**Machining centre for aluminium plate, 6 × 1.2 m**

**Who needs it, and why**
- We cut aluminium plate for trailer and boat builders in our own branch workshops. Full sheets are now cut down by hand before they fit a machine.
- We build and repair our own equipment, so our fitters must be able to reach and replace what wears.

**What it must do**
- Cut all round a full 6,000 × 1,220 mm sheet with a 10 mm cutter.
- Carry 1,000 kg spread over the table, and work up to 200 mm high.
- Hold full sheets, part sheets and small pieces.
- Remove 500 cm³ of aluminium a minute with cutters up to 20 mm. Turn small cutters at 24,000 rpm.
- Rapid travel: 25 m/min level, 12 m/min vertical.
- Place holes within ±0.2 mm over any metre.
- Change between at least six tools of up to 3 kg by itself, and be back in the cut within 20 s from anywhere on the sheet.

**Limits**
- Floor 8.5 × 3.0 m with all travel; height 3.0 m; mass 5 t.
- Indoor hall, 10 to 35 °C, aluminium chips and oil mist.
- Two shifts, with no daily greasing by hand.
- Emergency stop to ISO 13850.

**What it connects to**
- Tool holders ISO 7388-1 size 30, ER32.
- 380 V three-phase, 13 kW; air at 6 bar.
- Our vacuum pump: 0.8 bar below the room, 63 mm hose.
- Our chip extractor: 75 mm hose.
- Control cabinet and light barrier stand apart and are not part of this job.

**Volume, cost, maker**
- 20 a year. A middle-priced machine: cost matters, but not before accuracy.
- The maker is a steel fabricator and machine builder. Moulds and press tools can't be paid for at this volume, and two fitters assemble each machine.

**Design reasoning**

**What the cut asks for**

The heaviest load is a full sheet 50 mm thick: 6 × 1.22 × 0.05 m × 2,700 kg/m³ = 988 kg. For the cut I take 800 N/mm² as aluminium's specific cutting force. Then 500 cm³/min needs 500,000 / 60 × 800 = 6.7 kW. At 12,000 rpm that is 5.3 N m, or 530 N at the edge of a 20 mm cutter. A bought air-cooled spindle with 9 kW, 7.16 N m, 24,000 rpm and an ISO 30 taper covers both ends of the range.

So the cutting forces are modest. The hard parts are length, squareness and moving mass.

**Six metres of travel on an 8.5 m floor**

A fixed gantry over a moving table needs twice the table's length, at least 12 m. That is out, so the gantry moves and the sheet lies still.

A cast mineral bed would damp well, but a slab 7.16 × 1.45 × 0.3 m at 2,400 kg/m³ weighs 7.5 t. I weld the bed from tube instead: side beams 300 × 200 × 10 mm, five cross tubes 320 × 200 × 10 as legs, and ten M24 levelling feet. Each side beam is two lengths, butt-welded over the middle leg.

The X rails go on the beams' outer faces, below the table and under folded guards, where few chips land. A weldment this long bows, so rails, racks and table sit on welded pads with 5 mm of extra metal. The whole bed is stress-relieved, and then the seats are milled.

**Driving both ends of the gantry**

A ball screw fails on length. A 63 mm screw with 6.5 m between bearings whirls at about 200 rpm, which with a 20 mm lead is 4 m/min. I use helical racks of module 2 with 30-tooth pinions, 200 mm a turn. The racks are 1.5 m apart and the head is often off centre, so one drive would skew the gantry. Each side gets its own 850 W servo and 10:1 planetary gearbox.

Thrust is 5.4 N m × 10 / 0.0318 m × 0.95 = 1.6 kN a pinion, and 1,500 rpm at the motor gives 30 m/min. I estimate the moving mass at 730 kg, and each drive's inertia acts like another 160 kg. At 2 m/s² with the head at the table's edge, the nearer drive carries about 1.7 kN in a full cut. That is just over its rating, but short, and its peak is 4.2 kN. Y uses the same drive: (218 + 160) kg × 2 m/s² + 530 N = 1.3 kN.

A slotted plate with two jack screws sets each mesh. The gearbox's 5 arcmin is 0.05 mm at the pinion, and I allow 0.15 mm of play in the mesh. Together that is 0.2 mm, all of the ±0.2 mm between two holes met from opposite sides, so the controller must approach every hole from one side.

If the gantry hits its end stops at full speed with the head out at the magazine, the nearer damper takes about 82 J, and its drive's peak push adds 4.2 kN × 22 mm, or 92 J. A 40 mm damper holds only 82 J, so X has 54 mm ones for 201 J. Pads welded on the saddles' ears meet their whole face.

**Beam, uprights and head**

The beam is a closed box 300 mm high: a folded 8 mm channel with a 20 mm face. Rail seats milled 3 mm into a plain 8 mm tube would leave the M8 screws four turns; here they leave 17 mm. With 218 kg of head in the middle of the 1,787 mm between supports, I ≈ 122 × 10⁶ mm⁴ gives a sag of about 0.01 mm.

The two uprights are one grey-iron casting used twice. Forty a year share a pattern and one core, and spare the many seams of a faceted weldment.

Z must hold itself up, so it gets a 32 × 10 ball screw: 2π × 5.4 / 0.01 × 0.9 ≈ 3 kN, at 15 m/min. The servo's 5 N m brake holds 3.1 kN against a slide of about 50 kg. The slide is a milled 30 mm aluminium plate. The carriage is welded, with its seats milled afterwards.

**Tools that travel with the gantry**

A magazine at the end of the bed is simple, but 6 m there and back at 0.5 m/s costs 24 s. I hang a carousel of eight pockets on the near upright and let the beam reach past it. The spindle runs out to y = -895, slides its holder into an acetal fork, rises and takes the next. The longest Y trip is 1.5 m, 3 s each way; with the Z moves and half a turn I count about 15 s. The forks grip past the holder's middle, to keep a stored tool in place while the gantry accelerates.

**Holding the sheet**

Clamps alone would stand in the cutter's way round a full sheet, so the pump does the main work. Five aluminium plates make the table, and each is a vacuum zone with its own valve, filter and switch. One 6 m plate would be hard to machine, and over 25 K it would outgrow the steel bed by 1.7 mm. A 1.18 m plate grows 0.3 mm more than the steel, and the gaps are 1 mm.

At 0.8 bar and a friction of 0.2, 530 N needs only 0.033 m² of the 1.3 m² in a zone. But a sheet that leaves part of its zone open leaks there, so the bare part must be covered. For small work there are 80 blind M8 threads in the grooves' floors for strap clamps; half of them lie under the outer foam cords, which then come out. At the same friction the clamps must press with 530 / 0.2 = 2.7 kN in all, which two M8 screws in 10 mm of aluminium thread can give. Through cuts are made on a porous mat.

**Leads, hoses and making twenty**

Energy chains carry the leads: one beside the bed, one behind the beam and one arching to the slide, where a single plug serves the spindle. A mast on the head holds up the 75 mm hose. A timed pump oils blocks, pinions and ball nut.

Most other pieces are laser-cut, folded or sawn steel, which needs no tooling. The dust hood has a duct inside, so it is printed in PA12. Rails, blocks, racks, gearboxes, servos, screw, spindle, valves and chains are bought.

The fitters level the bed, then fit rails, racks, valves and table. Next come the uprights on their blocks, the beam, the carriage, Z, the covers and the magazine. The rack drives are built on the bench. Last, the table is skimmed by the machine's own spindle. Vacuum valves and filter bowls are reached at the bed's open rear end, the head's terminals and oil pump behind one screwed lid, and the Y servo through a hatch.

**Check against the brief**

- Full sheet: met. The spindle reaches ±3,010 and at least ±625 mm; it needs 3,005 and 615. On the near side a 10 mm cutter passes the tool sensor by only 1 mm. A sheet laid slightly askew uses that up, and the sensor's top stands 3 mm over the table, so it must be set lower, under the cutter's tip.
- 1,000 kg: met. A bearer takes up to 1.9 kN with the table's own weight, and sags 0.03 mm.
- Work 200 mm high: met, with 256 mm under the carriage.
- Holding: full sheets met, but the hold on the mat once cuts go through is to be tested. Part sheets are met if the rest of their last zone is covered, and small pieces with clamps; both cost set-up time.
- 500 cm³/min: the power is met; chatter is to be tested. 24,000 rpm: met.
- Rapids: met, 30 and 15 m/min.
- ±0.2 mm over a metre: to be tested. From 20 to 35 °C aluminium outgrows the steel racks by 0.17 mm a metre, so the controller must correct for temperature.
- Tools: met, eight. The 20 s change and the forks' grip on a 3 kg tool are to be tested.
- Floor: met by the machine alone, 7.34 × 2.56 m with all travel, including the cable loop that passes the beam's far end; the screens I call for below still have to fit in. Height: met, 2.64 m, with 0.36 m left for the bend of the extractor's hose.
- Mass: about 4.1 t by estimate, to be weighed.
- 13 kW: rated outputs add up to 9 + 4 × 0.85 + 0.4 + 0.14 = 12.9 kW. Losses take that over 13 kW, so the inverter must cap the spindle at 7 kW during rapids, which leaves 2.1 kW for losses. In a cut 20 mm wide and 5 mm deep the axes feed at 5 m/min, where 530 N takes only 0.04 kW; there the spindle keeps its 9 kW, with 3.8 kW left for losses. The draw with losses is to be tested.
- Heat, chips and two shifts: the table's gaps suit the temperature range; wear and oiling are to be tested.
- Tool taper and both hoses: met, with ISO 30 and ER32, a 63.5 mm vacuum pipe and 75 mm spigots. Air: the 6 bar line is planned, but the spindle's maker must confirm that the drawbar releases at that pressure.
- ISO 13850: not met yet, and to be tested once it is complete. Two stop buttons ride on the uprights, so a person at the bed's end may be far from one; a third is fixed at the rear and a fourth at the front, low on the far beam's end and clear of the cutter. The fourth is only 0.52 m above the floor, and ISO 13850 recommends at least 0.6 m, so it must go higher and still be clear of the cutter. Nobody outside the screens I call for below can reach these, so the screens need stop buttons of their own.
- Repair and assembly: covers, hatches and lid come off with screws, but changing each wearing part, and assembly by two fitters, are to be tried on the first machine.
- Cost: not costed. Bought parts, shop hours and the uprights' pattern have to be priced before release.

Some spots are too thin. At full speed the Y dampers take 47 J of their 50, and the motor's push comes on top. Y needs larger dampers, sized for both, but the near one lies under the carriage's shelf, which is only 58 mm over the beam; their fit at the ends has to be worked out. The hood's short brush catches dust and mist, not thrown chips, and the magazine is open below. Both rely on the light barrier to keep people away. It stops no flying chip or broken cutter, so solid screens must stand round the machine; their strength, and loading past them within the 3.0 m floor, have to be worked out. The model below has neither the screens and their stop buttons, nor the larger Y dampers, nor the higher front stop button, nor the lower tool sensor yet, and it can't be released without them.

design.py (build123d, millimetres) builds the pieces and their assembly, and ends with product, the parts list, where each made piece names the folder of its shop programs. Its other words: bodies: what moves as one, the first standing still; joins: how the copies of a body hold; joints: a tree, each at 0 in the pose drawn; loops: pins that close a linkage; couples: gears, screws, belts and cables; cables: drawn only; order: each copy with the way it comes from, and how far; show: about six seconds of the product at work; carries: the load of its use; yearly: how many are made in a year; spec: the ratings, loads, sizes and flows of such a product; drives: what moves each axis; tools: tool points with their payload; tolerances: datums, sizes and fits that matter, by piece. Part 1 of 6:

FILE: design.py
"""Gantry CNC machining centre for aluminium plate, 6 x 1.2 m, with a carousel tool magazine.

X runs along the bed, Y across it, Z up; the origin is on the floor under the table's middle.
The control cabinet, the vacuum pump, the extractor and the light barrier stand on their own and are left out.
"""

from functools import cache
from math import acos, asin, atan, cos, degrees, pi, radians, sin, sqrt, tan

from build123d import *


# ---- Screws (ISO 261, ISO 273, ISO 4762, ISO 7380, ISO 4032)
PITCH = {4: 0.7, 5: 0.8, 6: 1, 8: 1.25, 10: 1.5, 12: 1.75, 16: 2, 24: 3}
CORE = {4: 3.3, 5: 4.2, 6: 5, 8: 6.8, 10: 8.5, 12: 10.2, 16: 14, 24: 21}
CLEAR = {4: 4.5, 5: 5.5, 6: 6.6, 8: 9, 10: 11, 12: 13.5, 16: 17.5, 24: 25}
CAP_HEAD = {5: (8.5, 4), 6: (10, 5), 8: (13, 6), 10: (16, 8), 12: (18, 10), 16: (24, 14)}  # across, key
BUTTON_HEAD = {5: (9.5, 2.75, 3), 6: (10.5, 3.3, 4), 10: (17.5, 5.5, 6)}  # across, high, key
NUT = {5: (8, 4.7), 6: (10, 5.2), 8: (13, 6.8), 24: (36, 21.5)}  # across flats, high
COUNTERBORE = {6: (11, 7), 8: (14, 9), 10: (18, 11), 12: (20, 13)}
WASHER = (8.4, 16, 1.6)  # ISO 7089 M8
END_WASHER = {8: (9, 28, 3), 10: (11, 34, 3)}  # ISO 7094, on a shaft's end
SHAFT_THREAD = {8: 19, 10: 22}  # depth of a DIN 332 centre thread
CLINCH_HOLE = 6.4  # self-clinching nut M5
LEAD_IN, EDGE_BREAK = 0.5, 0.3

# ---- Bed
BED_MID, BED_LENGTH, BED_HALF, BED_TOP = -480, 7160, 725, 735
SIDE_W, SIDE_H, SIDE_WALL = 200, 300, 10  # wall
CAP_T = 6
SIDE_L = BED_LENGTH / 2 - CAP_T  # two lengths, butt-welded over the middle leg tube
SIDE_Y, SIDE_Z, BED_UNDER = BED_HALF - SIDE_W / 2, BED_TOP - SIDE_H / 2, BED_TOP - SIDE_H
BED_REAR = BED_MID - BED_LENGTH / 2
LEG_W, LEG_H, LEG_L, LEG_PITCH = 200, 320, 1470, 1585
LEG_X = [BED_MID + LEG_PITCH * i for i in range(-2, 3)]
LEG_UNDER = BED_UNDER - LEG_H
BAY, BAY_X = LEG_PITCH - LEG_W, [x + LEG_PITCH / 2 for x in LEG_X[:-1]]
FOOT_Y, FOOT_D, FOOT_H, FOOT_RIM, FOOT_BOSS = 680, 120, 26, 8, 48
FOOT_PAD, FOOT_PAD_T, STUD_L, STUD_TOP = 80, 25, 170, 172
TIE, TIE_WALL, TIE_Y, TIE_Z = 60, 4, 685, 150
SKIRT_T, SKIRT_Y = 8, 700
SKIRT_H = BED_UNDER - TIE_Z - TIE / 2
BEARER_W, BEARER_H, BEARER_WALL, BEARER_L = 80, 120, 6, 2 * (BED_HALF - SIDE_W)

# ---- Table and deck
TABLE_L, TABLE_W, TABLE_T, TABLE_TOP = 6000, 1220, 30, 780
FIELD_X, FIELD_Y, GROOVE_W, GROOVE_D = 590, 370, 14, 12
GROOVE_Y = [FIELD_Y * (i - 1.5) for i in range(4)]
PLATE_X = [2 * FIELD_X * i for i in range(-2, 3)]  # five plates, one a vacuum zone, joined in the grooves
PLATE_GAP, CORD_H = 1, 17  # room for the plates to grow; the work squeezes the foam cord by 29%
END_GROOVE_X = TABLE_L / 2 - 15  # closes the last zone at each end
CORD_X = [-END_GROOVE_X, *(x + FIELD_X for x in PLATE_X[:-1]), END_GROOVE_X]
CORD_L, CROSS_CORD_L = TABLE_L, GROOVE_Y[-1] - GROOVE_Y[0] - GROOVE_W
END_FIELD = TABLE_L / 2 - PLATE_X[-1]
MID_GROOVES, END_GROOVES = (-FIELD_X, 0, FIELD_X), (-FIELD_X, 0, END_GROOVE_X - PLATE_X[-1])
END_BEARER_X, TABLE_SCREW_X = 2920, 20
BEARER_X = [-END_BEARER_X, *(FIELD_X * i for i in range(-4, 5)), END_BEARER_X]
CLAMP_PITCH, CLAMP_THREAD_L = FIELD_X / 2, 10  # blind M8 in the long grooves' floors, for strap clamps
TABLE_PAD_W, TABLE_PAD_L, TABLE_PAD_T = 70, 1180, TABLE_TOP - TABLE_T - BED_TOP
PORT_X, PORT_Y, PORT_DEPTH = -FIELD_X / 2, GROOVE_Y[2], 20  # from below, through a groove's floor
PORT_THREAD, PORT_PITCH, PORT_THREAD_L = 33, 2, 13  # M33 x 2 port to ISO 9974
PORT_D = PORT_THREAD - PORT_PITCH
DECK_L, DECK_W, DECK_T = 1060, 1070, 3
DECK_X, DECK_PITCH, DECK_SCREW_Y = BED_REAR + DECK_L / 2, 480, (-450, 0, 450)
GUARD_T, GUARD_L = 2, BED_LENGTH / 4 - 0.5
GUARD_X = [BED_LENGTH / 4 * (i - 1.5) for i in range(4)]  # four lengths a side
GUARD = [(655, 1), (715, 1), (750, 55), (776, 55), (776, 30)]  # middle of the sheet: y, height over the bed
GUARD_SCREW_Y, GUARD_SCREW_X = 680, (-700, 0, 700)
SETTER_X, SETTER_Y = 200, -632

# ---- Vacuum manifold in the bed's open rear end, where valves and filter bowls are reached
MAIN_D, MAIN_WALL, MAIN_L, MAIN_X, MAIN_Y, MAIN_Z = 63.5, 5, 635, -3900, CAP_T - BEARER_L / 2, 495
VALVE_PITCH = 110
VALVE_Y = [VALVE_PITCH * i - PORT_Y for i in (0, 2, 1, -1, -2)]  # zone by zone from the rear, so that no hoses cross
SOCKET_D, SOCKET_H, SOCKET_TOP = 42, 30, 52
VALVE_L, VALVE_W, VALVE_BORE, COIL_OUT = 70, 60, 25, 85
FILTER_L, FILTER_D, FILTER_HEAD, BOWL_DROP, GAUGE_X, GAUGE_D, GAUGE_H = 110, 80, 48, 150, 80, 24, 45
BARB_D, BARB_BORE, BARB_L, NIPPLE_HEX, VACUUM_HOSE_D = 26, 21, 35, (41, 10), 33

# ---- Profile rails (HG series): width, height, hole pitch, screw, counterbore depth
RAIL = {30: (28, 26, 80, 8, 12), 25: (23, 22, 60, 6, 9)}
# Guide blocks: rail, width, height, body, length over the wipers, holes across and along, screw
BLOCK = {"X": (30, 90, 42, 70, 98, 72, 52, 10), "Y": (30, 60, 45, 92, 120, 40, 60, 8), "Z": (25, 48, 40, 58, 84, 35, 35, 6)}
BLOCK_GAP, BLOCK_PLAY, BLOCK_THREAD = 6, 0.04, {"X": 16, "Y": 10, "Z": 8}
OIL_D, NIPPLE_L, NIPPLE_DOWN = 4, 12, 9  # oil tube, and each block's metering elbow
PAD_T, SEAT = 20, 15  # welded pads are milled down to a seat, which leaves a shoulder
WELD_STOCK = 5  # is faced off a pad after welding, for what the weldment has bowed
RAIL_PAD_W, RAIL_PAD_L, RAIL_SHOULDER = 50, 2240, 3
X_RAIL_L, X_RAIL_MID, X_RAIL_Z = 3360, -270, 685

# ---- Helical racks and pinions, module 2
MODULE, TEETH, HELIX, PRESSURE, BACKLASH = 2, 30, 19.53, 20, 0.15
FEED = 200  # mm a turn of the pinion
TOOTH_PITCH, PINION_R = FEED / TEETH, FEED / (2 * pi)
RACK_W, RACK_BACK, RACK_HOLE, RACK_HOLE_PITCH = 24, 22, 14, 125  # back and holes from the pitch line
RACK_PAD_W, RACK_PAD_EDGE, RACK_PAD_L = 35, 4, 1750
X_RACK_L, X_RACK_MID, X_RACK_Z = 7000, -555, 594  # a matched run of butt-jointed lengths, drawn as one
Y_RACK_L, Y_RACK_MID, Y_RACK_X = 1880, 5, -698

# ---- Servos and gearboxes: 130 flange, spigot 110, four M8 on 145
FLANGE, FLANGE_T, SPIGOT, SPIGOT_H, FLANGE_PCD = 130, 12, 110, 5, 145
SERVO_L, BRAKE_SERVO_L, ENCODER_L, MOTOR_SHAFT, MOTOR_SHAFT_L = 137, 173, 35, 19, 58
PLUG_OUT = 92
GEARBOX_L, GEAR_RATIO, GEAR_SHAFT = 120, 10, 25
PINION_OUT, PINION_HUB, PINION_HUB_L = 76, 46, 24  # flange to the rack's seat
MESH_W, MESH_T, MESH_WING, MESH_SLOT_X, MESH_SLOT_Y, MESH_SLOT_L, PINION_WAY = 210, 15, 40, 88, 22, 4, 84
SHROUD_R, SHROUD_LEG, SHROUD_H = 46, 25, 43
OILER_Y, OILER_Z, OILER_BODY = 12, -32, 10  # a felt wick in the shroud's leg wipes oil on the teeth
LUG_W, LUG_T, LUG_H, LUG_Y = 24, 15, 15, -54

# ---- Stops and switches
STOP_L, STOP_H, STOP_OUT, STOP_Z, STOP_HOLES = 100, 54, 93, 547, (-20, 30)
STOP_X = SIDE_L - STOP_L / 2
BUFFER_D, BUFFER_L, BUFFER_STROKE, STOP_BUFFER_OUT = 54, 47, 22, 66
Y_BUFFER_D, Y_BUFFER_L, Y_BUFFER_STROKE = 34, 30, 14
RAIL_STOP_L, REAR_BUFFER_PAST, NEAR_BUFFER_PAST = 40, 6, 3  # from the range's end to the buffer
DOG_L, DOG_W, DOG_H, X_DOG_Z, DOG_PAST = 100, 16, 10, 525, 2  # a dog begins just past the range's end
SWITCH_D, SWITCH_L, SWITCH_GAP, X_SWITCH_X = 12, 74, 2, -150

# ---- Gantry
GANTRY_X, X_BLOCK_SPAN = -715, 340
SADDLE_Y, SADDLE_T, SADDLE_Z0, SADDLE_Z1 = BED_HALF + SEAT + BLOCK["X"][2], 19, 494, 1027
SADDLE_HALF, EAR, EAR_HALF, EAR_BEVEL, EAR_PAD_T = 233, 12, 85, 4, 8
SADDLE_WINDOW, SADDLE_WINDOW_Z = (130, 90), 945  # in the near saddle, behind the magazine's bracket
FAR_SADDLE_Z1, RECESS_T, RECESS_GAP, RECESS_WING, RECESS_SCREW_Z = 883, 2, 1, (18, 70), (165, 275)  # the far upright is recessed above its saddle
UPRIGHT_Y, UPRIGHT_Z, UPRIGHT_H = SADDLE_Y + SADDLE_T, 735, 295
UPRIGHT_FOOT, UPRIGHT_HEAD, UPRIGHT_FLANK = (235, 140, 328), (110, 91, 196), 163  # half width inside, outside; depth
UPRIGHT_WALL, UPRIGHT_ROOF, RIM_W, RIM_D, CAST_R = 15, 32, 48, 38, 6
RIM_SCREW_Z, RIM_DOWEL_Z, RIM_BRACKET_Z = (25, 80, 130), 52, (185, 245)
ROOF_SCREW_X, ROOF_SCREW_Y, ROOF_DOWEL_Y, WAY_Y, WAY_D = 42, (25, 70, 115, 160), (30, 155), 92.5, 40
DRIVE_COVER_T, DRIVE_COVER_H, DRIVE_COVER_SCREW = 2, 240, 105
DRIVE_COVER_Z = SADDLE_Z0 + DRIVE_COVER_H / 2
BUTTON_Y, BUTTON_HOLE = 50, 22.5  # stop button on the cover's rear face
BEAM_HALF, BEAM_BACK, BEAM_D, BEAM_H, BEAM_Z = 1200, -860, 200, 300, 1200
BEAM_WALL, BEAM_R, BEAM_FACE_T, BEAM_SEAT = 8, 12, 20, 17
BEAM_L, BEAM_TOP, BEAM_UNDER = 2 * (BEAM_HALF - CAP_T), BEAM_Z + BEAM_H / 2, BEAM_Z - BEAM_H / 2
DIAPHRAGM_Y = (-790, -480, -170, 170, 480, 790)
DUCT_D, DUCT_WALL, DUCT_L = 127, 2, 700  # carries the leads through three diaphragms
BEAM_HATCH, BEAM_HATCH_X, BEAM_HATCH_Y = (120, 160), -728, 1100  # under each end of the beam
SIGHT_HOLE, SIGHT_Y, SIGHT_Z = (65, 42), -1105, 1245
BEAM_PAD_X, BEAM_PAD_T = (-110, 70), BEAM_UNDER - UPRIGHT_Z - UPRIGHT_H
Y_RAIL_L, Y_RAIL_MID, Y_RAIL_SPAN = 2280, 50, 264
Y_SEAT_X = BEAM_BACK + BEAM_D + BEAM_SEAT
POST_X, POST_Y, POST_W, POST_L, POST_H, POST_SCREW_Y = -680, 1130, 30, 60, 80, (-18, 6)
LOW_STOP_X, LOW_STOP_H, LOW_BUFFER_Z = -720, 30, 22  # the near stop is lower than the rack
STRIKER_W, STRIKER_Y, STRIKER_GAP = 30, -110, 4  # hangs from the shelf to meet it
Y_DOG_X, Y_SWITCH_Y = -832, 0
MAGAZINE_LEAD = (-805, -1080)

# ---- Carriage
HEAD_Y, Y_BLOCK_SPAN = -255, 160
CARRIAGE_X, CARRIAGE_T, CARRIAGE_W, CARRIAGE_Z0, CARRIAGE_Z1 = Y_SEAT_X + BLOCK["Y"][2], 19, 250, 1036, 1750
CARRIAGE_FACE, CARRIAGE_H = CARRIAGE_X + CARRIAGE_T, CARRIAGE_Z1 - CARRIAGE_Z0
RIB_W, RIB_H, Z_RAIL_SPAN, Z_RAIL_L, Z_RAIL_MID = 30, 88, 160, 640, 1360
CARRIAGE_PIN_Y, CARRIAGE_PIN_Z = 110, BEAM_Z + (Y_RAIL_SPAN + BLOCK["Y"][1] + 6) / 2  # two pins rest on the upper blocks' datum sides
CHEEK_T, CHEEK_FRONT = 6, -457
SHELF_T, SHELF_HALF, SHELF_BACK, GUSSET, GUSSET_T, GUSSET_Y = 20, 155, -865, 200, 10, 118
Y_DRIVE_X, Y_DRIVE_Z = Y_RACK_X - PINION_R, BEAM_TOP + SEAT + PINION_OUT
SHELF_SEAT, SEAT_MARGIN, SEAT_R = 18, 3, 10  # seats that are milled into the welded carriage
SHELF_Z = Y_DRIVE_Z - MESH_T - SHELF_SEAT
POST_BUFFER_Z = SHELF_Z + SHELF_T / 2 - BEAM_TOP
SHELF_SCREW_X = (-840, -630)
MOTOR_PLATE_T, Z_COVER_SCREW_X = 20, (-497, -469)
Z_COVER_T, Z_COVER_TOP, Z_COVER_CHAMFER = 1.5, 1975, 45
HEAD_BACK, HEAD_FRONT, HEAD_TOP, HEAD_CHAMFER, HEAD_SIDE_T, HEAD_WRAP_T = -875, -505, 1995, 65, 2, 3
BULGE_X, BULGE_Z, BULGE_BEVEL, CREST_X, CREST_Z, CREST_BEVEL = -915, (1450, 1775), 40, -945, (1570, 1660), 30
HEAD_BULGE = [(HEAD_BACK, BULGE_Z[1] + BULGE_BEVEL), (BULGE_X, BULGE_Z[1]), (BULGE_X, CREST_Z[1] + CREST_BEVEL), (CREST_X, CREST_Z[1]),
              (CREST_X, CREST_Z[0]), (BULGE_X, CREST_Z[0] - CREST_BEVEL), (BULGE_X, BULGE_Z[0]), (BULGE_X + BULGE_Z[0] - SHELF_Z, SHELF_Z)]
HEAD_LID_IN, HEAD_LID_GAP, HEAD_LID_NOTCH, SPACER_L, SPACER_Y, SPACER_Z = 1, 1, 42, 90, 141, (1500, 1730)  # the lid between the side panels
BULKHEAD_X, BULKHEAD_Z = BULGE_X + HEAD_LID_IN + HEAD_SIDE_T + SPACER_L, (1445, 1950)  # carries what the bulge hides
HATCH, HATCH_LAP, HATCH_X, HATCH_Z = (175, 480), 20, -732, 1705  # in the far side
MAST_BACK, MAST_T, MAST_Z0, MAST_Z1, MAST_ROOF_W = -640, 6, 1630, 2475, 190
MAST_BLOCK_X, MAST_BLOCK_Z, MAST_BLOCK_W, MAST_BLOCK_H, MAST_SCREW = -550, 1690, 70, 100, (18, 30)
HOSE_D, HOSE_WALL, HOSE_SPIGOT_UNDER, HOSE_SPIGOT_OVER, CUFF_L = 75, 2, 45, 75, 35
HOSE_SPIGOT_X = 30  # up the roof's slope from its middle, so that the hose clears the Z chain at the top of Z

# ---- Z drive: ball screw 32 x 10 with a DIN 69051 nut
SCREW_X, SCREW_D, SCREW_LEAD = -530, 32, 10
NUT_D, NUT_L, NUT_FLANGE, NUT_FLATS, NUT_FLANGE_T, NUT_PCD, NUT_Z = 50, 90, 80, 62, 14, 65, 1344
HOUSING_H, HOUSING_HALF, HOUSING_BACK = 50, 45, 35
SUPPORT_HALF, SUPPORT_BODY, SUPPORT_FOOT, SUPPORT_SCREW_Y, SUPPORT_DOWEL_Y = 58, 36, 20, 46, 51
SUPPORT_SEAT_W, SUPPORT_X = 128, CARRIAGE_FACE - 1  # milling the seats cuts the ribs' welds back
LOWER_Z, LOWER_H, UPPER_Z, UPPER_H, SUPPORT_WAY = 1101, 25, 1600, 40, 40
LOWER_BEARING, UPPER_BEARING = (20, 47, 14, 28.6), (25, 52, 15, 34)  # 6204-2RS, 7205-2RS, sealed and greased for life: bore, outside, width, inner ring
LOWER_FLOAT = 0.5  # each way, for the screw's growth
LOWER_SEAT = LOWER_BEARING[2] + LOWER_FLOAT
BEARING_CAP_D, BEARING_CAP_T, BEARING_CAP_PCD, BEARING_PROUD = 72, 6, 61, 0.8  # the cap bears on the outer rings, even if the pair is 0.5 narrow
LOCK_NUT_D, LOCK_NUT_H, SCREW_END, SCREW_TOP = 38, 14, 19, 1705
COUPLING_D, COUPLING_L, COUPLING_Z = 55, 66, 1675
CUSHION_D, CUSHION_BORE, CUSHION_L, Z_SWITCH_Z = 50, 36, 41, 1530

# ---- Slide, spindle and hood
Z_SEAT_X = CARRIAGE_FACE + RIB_H
SLIDE_X, SLIDE_T, SLIDE_W, SLIDE_Z0, SLIDE_H = Z_SEAT_X + BLOCK["Z"][2], 30, 210, 1085, 475
Z_BLOCK_Z, SPINDLE_SCREW_Y, SPINDLE_SCREW_Z, SPINDLE_DOWEL_Z = (1195, 1385), 88, (1115, 1250, 1385), (1145, 1335)
LAND_H, LAND_L, LAND_HALF = 3, 450, (Z_RAIL_SPAN - BLOCK["Z"][1]) / 2  # the near blocks lie against this land on the slide's back
OIL_WAY_D, OIL_WAY_Z, OIL_TEE_Y, OIL_TEE_Z = 10, 1470, HEAD_Y + HOUSING_HALF + 5, NUT_Z - HOUSING_H - 15
SPINDLE_W, NOSE_D, NOSE_Z, SPINDLE_FOOT, SPINDLE_FOOT_T = 150, 100, 935, 200, 12
FOOT_PIN_HOLE, FOOT_SLOT_L = 8.02, 10  # a hole and an upright slot in the spindle's foot slip over the two dowels
TOOL_X = SLIDE_X + SLIDE_T + SPINDLE_W / 2
TAPER_D, TAPER_L = 31.75, 48  # ISO 30, 7:24
HOLDER_D, HOLDER_FLANGE, HOLDER_L, COLLET_NUT_L = 50, (3.2, 19.1), 50, 23  # ISO 7388-1 size 30, with an ER32 nut
HOLDER_GROOVE_D, HOLDER_GROOVE_W, HOLDER_GROOVE_Z, HOLDER_FLANK = 44.3, 3.75, 11.1, 30  # its V groove
CUTTER_D, CUTTER_OUT, CUTTER_IN, FLUTE_L = 10, 32, 40, 22  # DIN 6527 L
NOZZLE_Y, NOZZLE_PORT, NOZZLE_STEM, NOZZLE_SPOUT, NOZZLE_DIP = 95, 13, 145, 80, 30  # mist nozzle behind the hood
HOOD_D, HOOD_WALL, HOOD_PORT_Y, HOOD_PORT_D = 132, 4, 190, 86
BRUSH_H, HOOD_DUCT, HOOD_ROOF, HOOD_COLLAR, HOOD_PORT_Z = 15, 65, 125, 148, 155  # heights over the nose
HOOD_BORE, HOOD_COLLAR_D, HOOD_SLIT, HOOD_LUG_X, HOOD_LUG_HALF = NOSE_D + 0.2, 128, 5, -72, 12
BRACKET_T, BRACKET_TOP, BRACKET_BAR, BRACKET_NOSE, BRACKET_UNDER, BRACKET_SCREW_Z = 3, 1630, 50, 70, 1410, (1440, 1535)
SPINDLE_PLUG_X, SPINDLE_PLUG_Y, SPINDLE_PLUG_H = (45, 122), (-44, 26), 22  # for power, fan, signals, encoder and air

# ---- Tool magazine
MAGAZINE_Y, POCKETS, POCKET_R, CHANGE_Z, FORK_T = -1050, 8, 155, -25, 12
FORK_Z = NOSE_Z + CHANGE_Z - HOLDER_GROOVE_Z - FORK_T / 2
FORK_SEAT_R, FORK_LIP_R, FORK_MOUTH, FORK_FLARE, FORK_LAND = 22.35, 8, 36, 15, 4
FORK_BEVEL = (FORK_T - FORK_LAND) / 2
FORK_EDGE = [(-100, 21), (-8, 39), (30, 33)]
FORK_TONGUE, FORK_SLIT, FORK_ARM_L = 18, 6.5, 62
FORK_SCREW_R, FORK_DOWEL_R, FORK_DOWEL_SPAN = (63, 80), 72, 28
DISC_D, DISC_T, HUB_D, HUB_H, HUB_FLANGE, HUB_FLANGE_T, HUB_PILOT, HUB_PCD = 224, 10, 46, 105, 78, 10, 40, 62
HUB_PILOT_L, HUB_BORE_L, HUB_WAY, HUB_KEY, HUB_KEYWAY = 8, 38, 30, 6, 2.8  # DIN 6885 keyway
ARM_Z, ARM_T, ARM_R, ARM_FLAT, ARM_BRACKET_T, BRACKET_DOWEL_Z, BRACKET_WAY = 1012, 15, 75, 65, 20, 215, 14
ARM_TOP = ARM_Z + ARM_T
GUARD_R, GUARD_H, GUARD_FRONT, GUARD_REAR, LID_T = 195, 162, 120, 50, 3
LID_SCREWS = [(-105, 85), (-135, 60), (-85, 20)]
GEAR_MOTOR_FLANGE, GEAR_MOTOR_PCD, GEAR_MOTOR_SPIGOT, GEAR_MOTOR_SHAFT, GEAR_MOTOR_SHAFT_L = 128, 114, 60, 22, 36
GEAR_HEAD_L, ROUND_MOTOR_D, ROUND_MOTOR_L, ROUND_MOTOR_PLUG = 140, 100, 160, (-54, -22, 30)

# ---- Cable chains, trays and boxes
# Energy chains: wide and high outside, wide and high inside, pitch, least radius
CHAIN = {"X": (118, 50, 100, 38, 67, 125), "Y": (118, 50, 100, 38, 67, 125), "Z": (105, 35, 89, 25, 46, 250)}
CHAIN_END = {"X": (20, 80), "Y": (20, 80), "Z": (12, 50)}  # from an end bracket's screws to its tongue's end, and to its pivot
CHAIN_LAY = {"Y": (5, 6, 10), "Z": (2, 23, 8)}  # as drawn: links before the bend, pivots in it, links after it
CHAIN_R, CHAIN_SCREW_SPAN, CHAIN_FOOT, CHAIN_PLAY, CHAIN_SEAM, CHAIN_BACK_BEND, LAYER = CHAIN["X"][5], 70, 4, 0.1, 1.5, 1, 8  # the foot clears the trays' screws
CHAIN_FLOOR = {axis: (size[1] - size[3]) / 2 + CHAIN_FOOT for axis, size in CHAIN.items()}
CHAIN_PIVOT_Z = {axis: size[1] / 2 + CHAIN_FOOT for axis, size in CHAIN.items()}
CHAIN_BEND = {axis: 2 * degrees(asin(size[4] / 2 / size[5])) for axis, size in CHAIN.items()}  # from a link's straight stop to its bent one
CHAIN_SPAN = {axis: CHAIN[axis][4] / tan(pi / 2 / lay[1]) for axis, lay in CHAIN_LAY.items()}  # between the two runs
TRAY_T, TRAY_H, TRAY_W, TRIM_L, TRAY_ANCHOR = 2, 35, 130, 120, 25
X_TRAY_L, X_TRAY_X, X_TRAY_Y, X_ARM_SPAN, X_ARM, Y_ARM = 1699, (255, 1955), 955, 1000, (20, 40), (40, 10)  # an arm: wide, high
TOW_X, TOW_T, TOW_W, TOW_SCREW_SPAN = 170, 6, 70, 40
X_LOOP_END, X_LOOP_Z = 940, SADDLE_Z0 - TOW_T - CHAIN_PIVOT_Z["X"]
X_TRAY_Z = X_LOOP_Z - 2 * CHAIN_R - CHAIN_PIVOT_Z["X"] - TRAY_T
HIGH_TRAY_X, HIGH_TRAY_Z = -1850, 426  # carries the chain's upper run over the rear half of X
Y_LOOP_Z = 1470
Y_LOOP_LOW = Y_LOOP_Z - CHAIN_SPAN["Y"]
Y_TRAY_L, Y_TRAY_MID, Y_TRAY_X, Y_ARM_Y = 870, 755, -930, (450, 1100)
Y_TRAY_Z = Y_LOOP_LOW - CHAIN_PIVOT_Z["Y"] - TRAY_T
Y_TOW_T, Y_TOW_WEB, Y_TOW_ROOT, Y_TOW_LAP, Y_RISE_R = 4, 72, 150, 170, 45
Y_TOW_Y = Y_TRAY_MID - Y_TRAY_L / 2 + TRAY_ANCHOR + (CHAIN_LAY["Y"][0] - CHAIN_LAY["Y"][2]) * CHAIN["Y"][4] - HEAD_Y
Z_ANCHOR_Z, CHAIN_PAD = 1890, (110, 30, 15)  # on the head cover's back
Z_TOW_X = HEAD_BACK - CHAIN_PAD[2] + CHAIN_SPAN["Z"]
Z_TOW_Z = Z_ANCHOR_Z + (CHAIN_LAY["Z"][0] - CHAIN_LAY["Z"][2]) * CHAIN["Z"][4]
BOX_EAR, BOX_EAR_T, GLAND, ENTRY_T, ENTRY_L, ENTRY_W = 20, 4, 20, 4, 100, 36
BED_BOX, GANTRY_BOX, HEAD_BOX, VALVE_BOX = (220, 160, 170), (260, 240, 125), (200, 290, 80), (80, 240, 55)  # wide, high, deep
BED_BOX_X, BED_BOX_Z, HEAD_BOX_Y, HEAD_BOX_Z, VALVE_BOX_Y = -1050, 305, 30, 1620, -160
BUTTON_BOX, BUTTON_BOX_Z = (70, 70, 55), 515  # on the bed's front end, low enough to be clear of the cutter
BED_ENTRY_Z, GANTRY_ENTRY_Z, RISER_X = 255, 1125, -1010
SIDE_ENTRY_L, TOP_ENTRY_W, TOP_ENTRY_X = 66, 24, -888  # on the head's box
OIL_PUMP, OIL_PUMP_Y, OIL_PUMP_Z = (70, 110, 85), -115, 1605
MIST_UNIT, MIST_UNIT_Y, MIST_UNIT_Z, MIST_TUBE_D = (80, 110, 85), 95, 1865, 6
AIR_VALVE, AIR_VALVE_Z = (110, 50, 35), 1685
SPINDLE_LEAD_D = 14
# Leads side by side in a chain, by their diameters; the X chain has a shelf between its two layers
X_POWER_LEADS = {"spindle": SPINDLE_LEAD_D, "near X": 10, "far X": 10, "Y": 10, "Z": 10, "magazine": 9}
X_SIGNAL_LEADS = {"earth": 6, "near X": 7, "far X": 7, "control": 12, "Y": 7, "Z": 7, "spindle": 7, "air": 8}
Y_LEADS = {"spindle": SPINDLE_LEAD_D, "Y": 10, "Z": 10, "earth": 6, "air": 8, "oil": OIL_D, "Y encoder": 7, "Z encoder": 7, "spindle encoder": 7, "control": 12}
Z_LEADS = {"spindle": SPINDLE_LEAD_D, "fan": 7, "signals": 10, "encoder": 7, "release air": 6, "sealing air": 6, "oil": OIL_D, "mist": MIST_TUBE_D}
# Leads through an upright's roof: diameter and place in the hole
UPRIGHT_LEADS = {"power": (10, -9, -5), "encoder": (7, -7, 8), "switch": (4, 8, -9), "button": (6, 9, 3), "oil": (OIL_D, 0, 15)}
BUSH_WALL, BUSH_FLANGE, MAGAZINE_LEAD_D = 2, 3, 9

X_PAST_TABLE, Y_PAST_TABLE = 10, 15  # room for the cutter round a full sheet
X_RANGE = [side * (TABLE_L / 2 + X_PAST_TABLE) - TOOL_X for side in (-1, 1)]
Y_RANGE = [MAGAZINE_Y + POCKET_R - HEAD_Y, TABLE_W / 2 + Y_PAST_TABLE - HEAD_Y]
Z_RANGE = [-100, 200]  # at the bottom the collet nut is 5 over the table
REAR_STOP_X = GANTRY_X + X_RANGE[0] - SADDLE_HALF - EAR - EAR_PAD_T - REAR_BUFFER_PAST - BUFFER_L - RAIL_STOP_L / 2
LOW_STOP_Y = HEAD_Y + Y_RANGE[0] + STRIKER_Y - STRIKER_W / 2 - NEAR_BUFFER_PAST - Y_BUFFER_L - POST_L / 2

UP, DOWN, FRONT, REAR, FAR, NEAR = (0, 0, 1), (0, 0, -1), (1, 0, 0), (-1, 0, 0), (0, 1, 0), (0, -1, 0)
BOTH = (-1, 1)
STANDING = (Align.CENTER, Align.CENTER, Align.MIN)
HANGING = (Align.CENTER, Align.CENTER, Align.MAX)


# ======== Features that many pieces share


def block(xs, ys, zs, mode=Mode.ADD):
    """A box between two values on each axis."""
    with Locations(tuple(sum(pair) / 2 for pair in (xs, ys, zs))):
        Box(*(abs(b - a) for a, b in (xs, ys, zs)), mode=mode)


def rod(d, z0, z1, mode=Mode.ADD):
    with Locations((0, 0, z0)):
        Cylinder(d / 2, z1 - z0, align=STANDING, mode=mode)


def seats(points, way):
    """A place at each point, with its z along way."""
    return [Plane(point, z_dir=way).location for point in points]


def bosses(points, way, d, height):
    with Locations(seats(points, way)):
        Cylinder(d / 2, height, align=STANDING)


def holes(points, way, d, depth):
    """Plain holes into the face that looks along way."""
    with Locations(seats(points, way)):
        Cylinder(d / 2, depth, align=HANGING, mode=Mode.SUBTRACT)


def drilled(points, way, d, depth):
    """Blind holes that end in the drill's point."""
    holes(points, way, d, depth)
    with Locations([seat * Pos(0, 0, -depth) for seat in seats(points, way)]):
        Cone(0, d / 2, 0.3 * d, align=HANGING, mode=Mode.SUBTRACT)


def tapped(points, way, d, depth):
    """Blind threads, drilled two pitches deeper."""
    holes(points, way, d, depth)
    drilled(points, way, CORE[d], depth + 2 * PITCH[d])


def counterbored(points, way, d, through, sink=None):
    holes(points, way, CLEAR[d], through)
    holes(points, way, COUNTERBORE[d][0], sink or COUNTERBORE[d][1])


def lead_in(point, way, d):
    with Locations(seats([point], way)):
        Cone(d / 2, d / 2 + LEAD_IN, LEAD_IN, align=HANGING, mode=Mode.SUBTRACT)


def milled_seat(xs, ys, z):
    """A flat that is milled down to z, with the cutter's corners."""
    with BuildSketch() as seat:
        RectangleRounded(xs[1] - xs[0], ys[1] - ys[0], SEAT_R)
    extrude(Pos(sum(xs) / 2, sum(ys) / 2, z) * seat.sketch, PAD_T, mode=Mode.SUBTRACT)


def hand_hole(hatch, point, t):
    """The window under a hatch, from point up through a wall t thick, and the threads for the hatch."""
    with BuildSketch() as window:
        RectangleRounded(*(size - 2 * HATCH_LAP for size in hatch), 10)
    extrude(Pos(point) * window.sketch, t, mode=Mode.SUBTRACT)
    holes([Vector(point) + p for p in hatch_points(hatch)], DOWN, 5, t)


def grid(xs, ys, z):
    return [(x, y, z) for x in xs for y in ys]


def about(middle, span):
    return (middle - span / 2, middle + span / 2)


def row(length, pitch):
    """Evenly spaced places along a length, about its middle."""
    count = round(length / pitch + 0.01)
    return [pitch * (i - (count - 1) / 2) for i in range(count)]


def ring(pcd, z, angles=(45, 135, 225, 315)):
    return [(pcd / 2 * cos(radians(a)), pcd / 2 * sin(radians(a)), z) for a in angles]


def outline(points):
    """A face through corner points, whichever way round they are given."""
    turning = sum(a[0] * b[1] - a[1] * b[0] for a, b in zip(points, points[1:] + points[:1]))
    return Face(Wire.make_polygon(points if turning > 0 else points[::-1]))


def mirrored(points):
    return points + [(-x, y) for x, y in points[::-1]]


def folded(line, t, r):
    """The section of a folded sheet: t thick about a line of corners, with inside radius r."""
    corners = [Vector(*p) for p in line]
    ways = [(b - a).normalized() for a, b in zip(corners, corners[1:])]
    lefts = [Vector(-w.Y, w.X) for w in ways]
    shifts = [(a + b) * (t / 2 / (1 + a.dot(b))) for a, b in zip(lefts[:1] + lefts, lefts + lefts[-1:])]
    sides = [[tuple(c + s * side)[:2] for c, s in zip(corners, shifts)] for side in BOTH]
    with BuildSketch() as section:
        add(outline(sides[0] + sides[1][::-1]))
        for corner, shift, a, b in zip(corners[1:], shifts[1:], ways, ways[1:]):
            inward = shift if a.cross(b).Z > 0 else -shift
            fillet(section.vertices().sort_by_distance(corner + inward)[0], r)
            fillet(section.vertices().sort_by_distance(corner - inward)[0], r + t)
    return section.sketch


def broken(blank, t):
    """A piece of sheet, plate or tube, t thick, with its cut edges broken on the belt grinder."""
    with BuildPart() as piece:
        add(blank)
        cuts = [face for face in piece.faces().filter_by(GeomType.PLANE) if 2 * face.area < (t + 0.01) * sum(edge.length for edge in face.edges())]
        chamfer([edge for face in cuts for edge in face.edges() if not edge.is_closed and abs(edge.length - t) > 0.01], EDGE_BREAK)
    return piece.part


def hollow_section(w, h, wall):
    """Cold-formed tube to EN 10219."""
    with BuildSketch() as section:
        RectangleRounded(w, h, 2 * wall)
        RectangleRounded(w - 2 * wall, h - 2 * wall, wall, mode=Mode.SUBTRACT)
    return section.sketch


def turned(profile):
    """The half section (radius, z) of a round piece."""
    return Plane.XZ * outline(profile)


# ======== Hole patterns, each in the coordinates of a piece that has the holes


def upright_size(z):
    return [a + (b - a) * z / UPRIGHT_H for a, b in zip(UPRIGHT_FOOT, UPRIGHT_HEAD)]


def rim_points(heights, sides=BOTH):
    """On the upright's inner face."""
    return [(side * round(upright_size(z)[0] - RIM_W / 2), 0, z) for side in sides for z in heights]


def on_saddle(points, z=0):
    return [(x, UPRIGHT_Z + h, z) for x, _, h in points]


def block_points(axis, z=0):
    across, along = BLOCK[axis][5:7]
    return grid(about(0, along), about(0, across), BLOCK[axis][2] + z)


def table_points(last):
    return grid((TABLE_SCREW_X - FIELD_X, TABLE_SCREW_X, last), GROOVE_Y, TABLE_T - GROOVE_D)


def support_points(y, heights):
    return [(SUPPORT_X - SCREW_X + SUPPORT_FOOT, side * y, z) for side in BOTH for z in heights]


def box_points(size):
    return grid(about(0, size[0] - 30), about(0, size[1] + BOX_EAR), BOX_EAR_T)


def hatch_points(size):
    return grid(about(0, size[0] - 3 * HATCH_LAP), about(0, size[1] - HATCH_LAP), 0)


def chain_points(x=0, y=0, z=0):
    return grid([x], about(y, CHAIN_SCREW_SPAN), z)


MID_PLATE_POINTS = table_points(FIELD_X - TABLE_SCREW_X)
END_PLATE_POINTS = table_points(END_BEARER_X + TABLE_SCREW_X - PLATE_X[-1])
ROOF_POINTS = grid(about(0, 2 * ROOF_SCREW_X), [-y for y in ROOF_SCREW_Y], UPRIGHT_H - UPRIGHT_ROOF)
ROOF_DOWELS = grid([0], [-y for y in ROOF_DOWEL_Y], UPRIGHT_H - UPRIGHT_ROOF)
MESH_POINTS = grid(about(0, 2 * MESH_SLOT_X), about(0, 2 * MESH_SLOT_Y), 0)
NUT_POINTS = ring(NUT_PCD, 0, (45, 90, 135, 225, 270, 315))
HOUSING_POINTS = [(SLIDE_X - LAND_H - SCREW_X, y, z) for y in about(0, 50) for z in about(-HOUSING_H / 2, 26)]
LOWER_SCREWS, LOWER_DOWELS = support_points(SUPPORT_SCREW_Y, [LOWER_H - 8]), support_points(SUPPORT_DOWEL_Y, [LOWER_H - 18])
UPPER_SCREWS, UPPER_DOWELS = support_points(SUPPORT_SCREW_Y, about(UPPER_H / 2, 20)), support_points(SUPPORT_DOWEL_Y, [UPPER_H / 2])
MAST_POINTS = [(MAST_BLOCK_X + a * MAST_SCREW[0], MAST_BLOCK_Z + b * MAST_SCREW[1]) for a in BOTH for b in BOTH]
HATCH_POINTS = hatch_points(HATCH)
TOW_POINTS = grid(about(TOW_X, TOW_SCREW_SPAN), [SADDLE_Z0], SADDLE_T / 2)
CLAMP_POINTS = grid(row(2 * FIELD_X, CLAMP_PITCH), GROOVE_Y, TABLE_T - GROOVE_D)
POST_POINTS = grid([0], POST_SCREW_Y, 0)
SPACER_POINTS = grid(about(0, 2 * SPACER_Y), SPACER_Z, 0)
SPINDLE_DOWELS = [(-SPINDLE_W / 2, SPINDLE_SCREW_Y, z - NOSE_Z) for z in SPINDLE_DOWEL_Z]
SLIDE_DOWELS = [(NOSE_Z + z - SLIDE_Z0, -y, SLIDE_T) for _, y, z in SPINDLE_DOWELS]
SLIDE_THREADS = grid([z - SLIDE_Z0 for z in SPINDLE_SCREW_Z], about(0, 2 * SPINDLE_SCREW_Y), SLIDE_T)
FORK_SCREWS = grid([r - POCKET_R for r in FORK_SCREW_R], [0], 0)
FORK_DOWELS = grid([FORK_DOWEL_R - POCKET_R], about(0, FORK_DOWEL_SPAN), 0)
FORK_PLACES = [Rot(0, 0, 90 + i * 360 / POCKETS) * Pos(POCKET_R, 0, 0) for i in range(POCKETS)]
DISC_SCREWS = [(place * Pos(p)).position for place in FORK_PLACES for p in FORK_SCREWS]
DISC_DOWELS = [(place * Pos(p)).position for place in FORK_PLACES for p in FORK_DOWELS] + ring(HUB_PCD, 0, [0])
SUPPORT_SEATS = [(about(0, SUPPORT_SEAT_W), about(z + h / 2 - CARRIAGE_Z0, h + 2 * SEAT_MARGIN)) for z, h in ((LOWER_Z, LOWER_H), (UPPER_Z, UPPER_H))]
MESH_SEAT = ((SHELF_BACK - Y_DRIVE_X - 2 * SEAT_R, FLANGE / 2 + MESH_SLOT_L + SEAT_MARGIN), about(0, MESH_W + 2 * SEAT_MARGIN))
X_DRIVE_Z = X_RACK_Z - PINION_R


# ======== Bed


def side_beam(outer):
    """Half a side beam, from the joint along +x; outer is the side of its outer face."""
    with BuildPart() as beam:
        extrude(Plane.YZ * hollow_section(SIDE_W, SIDE_H, SIDE_WALL), SIDE_L)
        holes(grid([middle + x for middle in GUARD_X for x in GUARD_SCREW_X if middle + x > 0], [outer * (GUARD_SCREW_Y - SIDE_Y)], SIDE_H / 2), UP, 6, SIDE_WALL)
        holes(grid([STOP_X + x for x in STOP_HOLES], [outer * SIDE_W / 2], STOP_Z - SIDE_Z), (0, outer, 0), 10, SIDE_WALL)
    return beam.part


def make_side_beam_right():
    return side_beam(-1)


def make_side_beam_left():
    return side_beam(1)


def make_side_beam_cap():
    with BuildPart() as cap:
        with BuildSketch():
            RectangleRounded(SIDE_W, SIDE_H, 2 * SIDE_WALL)
        extrude(amount=CAP_T)
    return cap.part


def make_button_cap():
    """Shuts the far side beam's front end, and carries a stop button's box."""
    with BuildPart() as cap:
        add(make_side_beam_cap())
        holes([(x, BUTTON_BOX_Z - SIDE_Z + y, CAP_T) for x, y, _ in box_points(BUTTON_BOX)], UP, 6, CAP_T)
    return cap.part


def make_leg_tube():
    with BuildPart() as tube:
        extrude(Plane.YZ * hollow_section(LEG_W, LEG_H, SIDE_WALL), LEG_L / 2, both=True)
        holes(grid(about(0, 2 * FOOT_Y), [0], -LEG_H / 2), DOWN, CLEAR[24], SIDE_WALL)
    return tube.part


def make_foot_pad():
    with BuildPart() as pad:
        Box(FOOT_PAD, FOOT_PAD, FOOT_PAD_T, align=HANGING)
        holes([(0, 0, 0)], UP, 24, FOOT_PAD_T)
    return pad.part


def make_foot_disc():
    with BuildPart() as disc:
        revolve(turned([(12, 0), (FOOT_D / 2, 0), (FOOT_D / 2, FOOT_RIM), (FOOT_BOSS / 2, FOOT_H), (12, FOOT_H)]))
    return disc.part


def make_tie_tube():
    with BuildPart() as tube:
        extrude(Plane.YZ * hollow_section(TIE, TIE, TIE_WALL), BAY / 2, both=True)
        holes([(0, 0, -TIE / 2)], DOWN, 7, TIE_WALL)  # vent
    return tube.part


def make_skirt():
    with BuildPart() as skirt:
        Box(BAY, SKIRT_H, SKIRT_T, align=STANDING)
    return skirt.part


def make_connector_skirt():
    """The skirt behind the connector box."""
    x0, y0 = BAY_X[1] - BED_BOX_X, BED_BOX_Z - BED_UNDER + SKIRT_H / 2
    with BuildPart() as skirt:
        add(make_skirt())
        holes([(x0 + x, y0 + y, 0) for x, y, _ in box_points(BED_BOX)], DOWN, 6, SKIRT_T)
        holes([(x0, y0, 0)], DOWN, 90, SKIRT_T)
    return skirt.part


def make_bearer():
    with BuildPart() as tube:
        extrude(Plane.YZ * hollow_section(BEARER_W, BEARER_H, BEARER_WALL), BEARER_L / 2, both=True)
        holes([(0, 0, -BEARER_H / 2)], DOWN, 7, BEARER_WALL)  # vent
    return tube.part


def make_deck_bearer():
    with BuildPart() as tube:
        add(make_bearer())
        holes(grid(DECK_SCREW_Y, [0], BEARER_H / 2), UP, 6, BEARER_WALL)
    return tube.part


def make_end_bearer():
    with BuildPart() as tube:
        add(make_deck_bearer())
        holes([(VALVE_BOX_Y + x, BEARER_W / 2, z) for z, x, _ in box_points(VALVE_BOX)], FAR, 6, BEARER_WALL)
    return tube.part


def make_table_pad():
    with BuildPart() as pad:
        Box(TABLE_PAD_L, TABLE_PAD_W, TABLE_PAD_T, align=STANDING)
        holes(grid(GROOVE_Y, about(0, 2 * TABLE_SCREW_X), TABLE_PAD_T), UP, 8, TABLE_PAD_T)
    return pad.part


def table_plate(front, grooves, screws):
    """The grooves spread the vacuum, and take the foam cord that shuts a zone. Work that is cut through lies on a porous mat."""
    with BuildPart() as plate:
        block((PLATE_GAP / 2 - FIELD_X, front), about(0, TABLE_W), (0, TABLE_T))
        for x in grooves:
            block(about(x, GROOVE_W), about(0, TABLE_W), (TABLE_T - GROOVE_D, TABLE_T), Mode.SUBTRACT)
        for y in GROOVE_Y:
            block((-FIELD_X, front), about(y, GROOVE_W), (TABLE_T - GROOVE_D, TABLE_T), Mode.SUBTRACT)
        corners = plate.edges().filter_by(Axis.Z)
        chamfer(corners.group_by(Axis.Y)[0] + corners.group_by(Axis.Y)[-1] + corners.group_by(Axis.X)[-1], EDGE_BREAK)
        holes(screws, UP, CLEAR[8], TABLE_T)
        holes(screws, UP, GROOVE_W - 0.5, COUNTERBORE[8][1])  # the heads lie under the grooves' floor, bedded in sealant
        tapped(CLAMP_POINTS, UP, 8, CLAMP_THREAD_L)
        holes([(PORT_X, PORT_Y, 0)], DOWN, PORT_D, PORT_DEPTH)
        holes([(PORT_X, PORT_Y, 0)], DOWN, PORT_THREAD, PORT_THREAD_L)
    return plate.part


def make_table_plate():
    return table_plate(FIELD_X - PLATE_GAP / 2, MID_GROOVES, MID_PLATE_POINTS)


def make_table_end_plate():
    return table_plate(END_FIELD, END_GROOVES, END_PLATE_POINTS)


def make_deck():
    with BuildPart() as deck:
        Box(DECK_L, DECK_W, DECK_T, align=STANDING)
        holes(grid((-DECK_PITCH, 0, DECK_PITCH), DECK_SCREW_Y, DECK_T), UP, 7.5, DECK_T)
    return deck.part


def make_rail_guard():
    with BuildPart() as guard:
        extrude(Plane.YZ * folded([(y - GUARD_SCREW_Y, z) for y, z in GUARD], GUARD_T, GUARD_T), GUARD_L / 2, both=True)
        holes(grid(GUARD_SCREW_X, [0], GUARD_T), UP, 7.5, GUARD_T)
    return guard.part


def make_rail_pad():
    with BuildPart() as pad:
        Box(RAIL_PAD_L, RAIL_PAD_W, SEAT + RAIL_SHOULDER, align=STANDING)
        block(about(0, RAIL_PAD_L), (-RAIL[30][0] / 2, RAIL_PAD_W / 2), (SEAT, PAD_T), Mode.SUBTRACT)  # seat of a size 30 rail
        holes(grid(row(RAIL_PAD_L, RAIL[30][2]), [0], SEAT), UP, 8, SEAT)
    return pad.part


def rack_pad(length):
    """The rack's pitch line is y = 0."""
    with BuildPart() as pad:
        block(about(0, length), (RACK_PAD_EDGE, RACK_PAD_EDGE + RACK_PAD_W), (0, PAD_T))
        block(about(0, length), (0, RACK_BACK), (SEAT, PAD_T), Mode.SUBTRACT)  # seat of a 24 x 24 rack
        holes(grid(row(length, RACK_HOLE_PITCH), [RACK_HOLE], SEAT), UP, 6, SEAT)
    return pad.part


def make_x_rack_pad():
    return rack_pad(RACK_PAD_L)


def make_y_rack_pad():
    return rack_pad(Y_RACK_L)


def make_stop_block():
    with BuildPart() as stop:
        Box(STOP_L, STOP_H, STOP_OUT, align=STANDING)
        counterbored(grid(STOP_HOLES, [0], STOP_OUT), UP, 10, STOP_OUT)
        tapped([(-STOP_L / 2, 0, STOP_BUFFER_OUT)], REAR, 12, 14)
    return stop.part


def make_welded_stop():
    """In line with a saddle's ear: behind each rail, and opposite the front stop block."""
    with BuildPart() as stop:
        Box(RAIL_STOP_L, STOP_H, STOP_OUT, align=STANDING)
        tapped([(RAIL_STOP_L / 2, 0, STOP_BUFFER_OUT)], FRONT, 12, 14)
    return stop.part


def make_switch_dog():
    with BuildPart() as dog:
        Box(DOG_L, DOG_W, DOG_H, align=STANDING)
    return dog.part


def make_setter_pad():
    with BuildPart() as pad:
        Box(40, 40, 12, align=STANDING)
        holes([(0, 0, 12)], UP, 8, 12)
    return pad.part

def make_vacuum_main():
    """Stands out from the near side beam; its free end takes the pump's 63 hose and a clamp."""
    with BuildPart() as pipe:
        with BuildSketch(Plane.YZ):
            Circle(MAIN_D / 2)
            Circle(MAIN_D / 2 - MAIN_WALL, mode=Mode.SUBTRACT)
        extrude(amount=MAIN_L)
        chamfer(pipe.edges().group_by(Axis.X)[-1], EDGE_BREAK)
        holes(grid([y - MAIN_Y for y in VALVE_Y], [0], MAIN_D / 2), UP, SOCKET_D + 0.2, MAIN_D / 3)
    return pipe.part


def make_valve_socket():
    with BuildPart() as socket:
        rod(SOCKET_D, -SOCKET_H, 0)
        holes([(0, 0, 0)], UP, PORT_THREAD, SOCKET_H)
    return socket.part


def make_vacuum_main_cap():
    with BuildPart() as cap:
        rod(MAIN_D, 0, CAP_T)
    return cap.part


def tray(length, screws):
    half = (TRAY_W - TRAY_T) / 2
    with BuildPart() as channel:
        extrude(Plane.YZ * folded([(-half, TRAY_H), (-half, TRAY_T / 2), (half, TRAY_T / 2), (half, TRAY_H)], TRAY_T, TRAY_T), length / 2, both=True)
        holes(grid(screws, [0], TRAY_T), UP, 7.5, TRAY_T)
        holes(chain_points(TRAY_ANCHOR - length / 2), DOWN, CLEAR[6], TRAY_T)
    return channel.part


def make_x_cable_tray():
    return tray(X_TRAY_L, about(0, X_ARM_SPAN))


def make_y_cable_tray():
    return tray(Y_TRAY_L, [y - Y_TRAY_MID for y in Y_ARM_Y])


def tray_arm(reach, section):
    """reach: from its weld to the tray's middle."""
    wide, high = section
    with BuildPart() as arm:
        block((0, reach + TRAY_W / 2), about(0, wide), (-high, 0))
        chamfer(arm.edges(), EDGE_BREAK)
        tapped([(reach, 0, 0)], UP, 6, 14)
    return arm.part


def make_x_tray_arm():
    return tray_arm(X_TRAY_Y - TIE_Y - TIE / 2, X_ARM)


def make_high_tray_arm():
    return tray_arm(X_TRAY_Y - SKIRT_Y, X_ARM)


def make_y_tray_arm():
    return tray_arm(BEAM_BACK - Y_TRAY_X, Y_ARM)


# ======== Gantry


def saddle(top):
    """Lies on the X blocks with z = 0; y is the height over the floor. Pads on the ears meet the buffers."""
    ear = about(DRIVE_COVER_Z, 2 * EAR_HALF)
    edge = [(SADDLE_HALF, SADDLE_Z0), (SADDLE_HALF, ear[0]), (SADDLE_HALF + EAR, ear[0] + EAR_BEVEL), (SADDLE_HALF + EAR, ear[1] - EAR_BEVEL), (SADDLE_HALF, ear[1]),
            (SADDLE_HALF, UPRIGHT_Z), (round(upright_size(top - UPRIGHT_Z)[0]), top)]
    with BuildPart() as plate:
        extrude(outline(mirrored(edge)), SADDLE_T)
        holes([(0, X_DRIVE_Z, 0)], DOWN, PINION_WAY, SADDLE_T)
        holes([(middle + x, X_RAIL_Z + y, 0) for middle in about(0, X_BLOCK_SPAN) for x, y, _ in block_points("X")], DOWN, CLEAR[10], SADDLE_T)
        holes([(x, X_DRIVE_Z + y, 0) for x, y, _ in MESH_POINTS], DOWN, 8, SADDLE_T)
        counterbored(on_saddle(rim_points(RIM_SCREW_Z)), DOWN, 12, SADDLE_T)
        holes(on_saddle(rim_points([RIM_DOWEL_Z])), DOWN, 10, SADDLE_T)
        holes([(X_SWITCH_X, X_DOG_Z, 0)], DOWN, SWITCH_D, SADDLE_T)
        holes([(0, X_RAIL_Z, 0)], DOWN, CLEAR[10], SADDLE_T)  # way for the oil tube
        for side in BOTH:
            tapped(grid([side * SADDLE_HALF], about(DRIVE_COVER_Z, 2 * DRIVE_COVER_SCREW), SADDLE_T / 2), (side, 0, 0), 5, 12)
    return plate.part


def make_saddle_plate():
    """The near one runs up to the beam and carries the magazine's bracket."""
    with BuildPart() as plate:
        add(saddle(SADDLE_Z1))
        holes(on_saddle(rim_points(RIM_BRACKET_Z)), DOWN, BRACKET_WAY, SADDLE_T)
        holes(on_saddle(rim_points([BRACKET_DOWEL_Z])), DOWN, 10, SADDLE_T)
        with BuildSketch(), Locations((0, SADDLE_WINDOW_Z)):
            RectangleRounded(*SADDLE_WINDOW, 10)
        extrude(amount=SADDLE_T, mode=Mode.SUBTRACT)
    return plate.part


def make_far_saddle_plate():
    """Ends in a ledge under the recess, and tows the X chain."""
    with BuildPart() as plate:
        add(saddle(FAR_SADDLE_Z1))
        tapped(TOW_POINTS, NEAR, 8, 18)
    return plate.part


def make_ear_pad():
    """Welded on a saddle's ear, which is narrower than the buffer."""
    with BuildPart() as pad:
        Box(BUFFER_D, BUFFER_D, EAR_PAD_T, align=STANDING)
    return pad.part


def make_recess_panel():
    """Shuts the far upright above its saddle; z = 0 lies on the casting's rims, y is the height over the floor. Its wings flare up to the beam."""
    t, bend = RECESS_T, 2 * RECESS_T
    low, high = (Vector(upright_size(z - UPRIGHT_Z)[0] - bend - RECESS_GAP, z) for z in (FAR_SADDLE_Z1 + RECESS_GAP, SADDLE_Z1 - RECESS_GAP))
    length = (high - low).length
    with BuildPart() as wing:
        extrude(Plane.YZ * folded([(RIM_W, t / 2), (t / 2 - bend, t / 2), (t / 2 - bend, RECESS_WING[1])], t, t), length)
        extrude(Plane.XZ * outline([(0, RECESS_WING[0]), (length, RECESS_WING[1]), (0, RECESS_WING[1])]), bend, mode=Mode.SUBTRACT)
        block((0, length), (0, RIM_W), (0, t), Mode.SUBTRACT)
    with BuildPart() as panel:
        add(Plane(low, high - low, UP) * wing.part)
        mirror(about=Plane.YZ)
        extrude(outline(mirrored([(low.X, low.Y), (high.X, high.Y)])), t)
        holes(on_saddle(rim_points(RECESS_SCREW_Z)), DOWN, 6.5, t)
    return panel.part


def hatch_plate(size):
    with BuildPart() as hatch:
        with BuildSketch():
            RectangleRounded(*size, 10)
        extrude(amount=HEAD_SIDE_T)
        holes(hatch_points(size), DOWN, 6.5, HEAD_SIDE_T)
    return hatch.part


def make_beam_hatch():
    return hatch_plate(BEAM_HATCH)
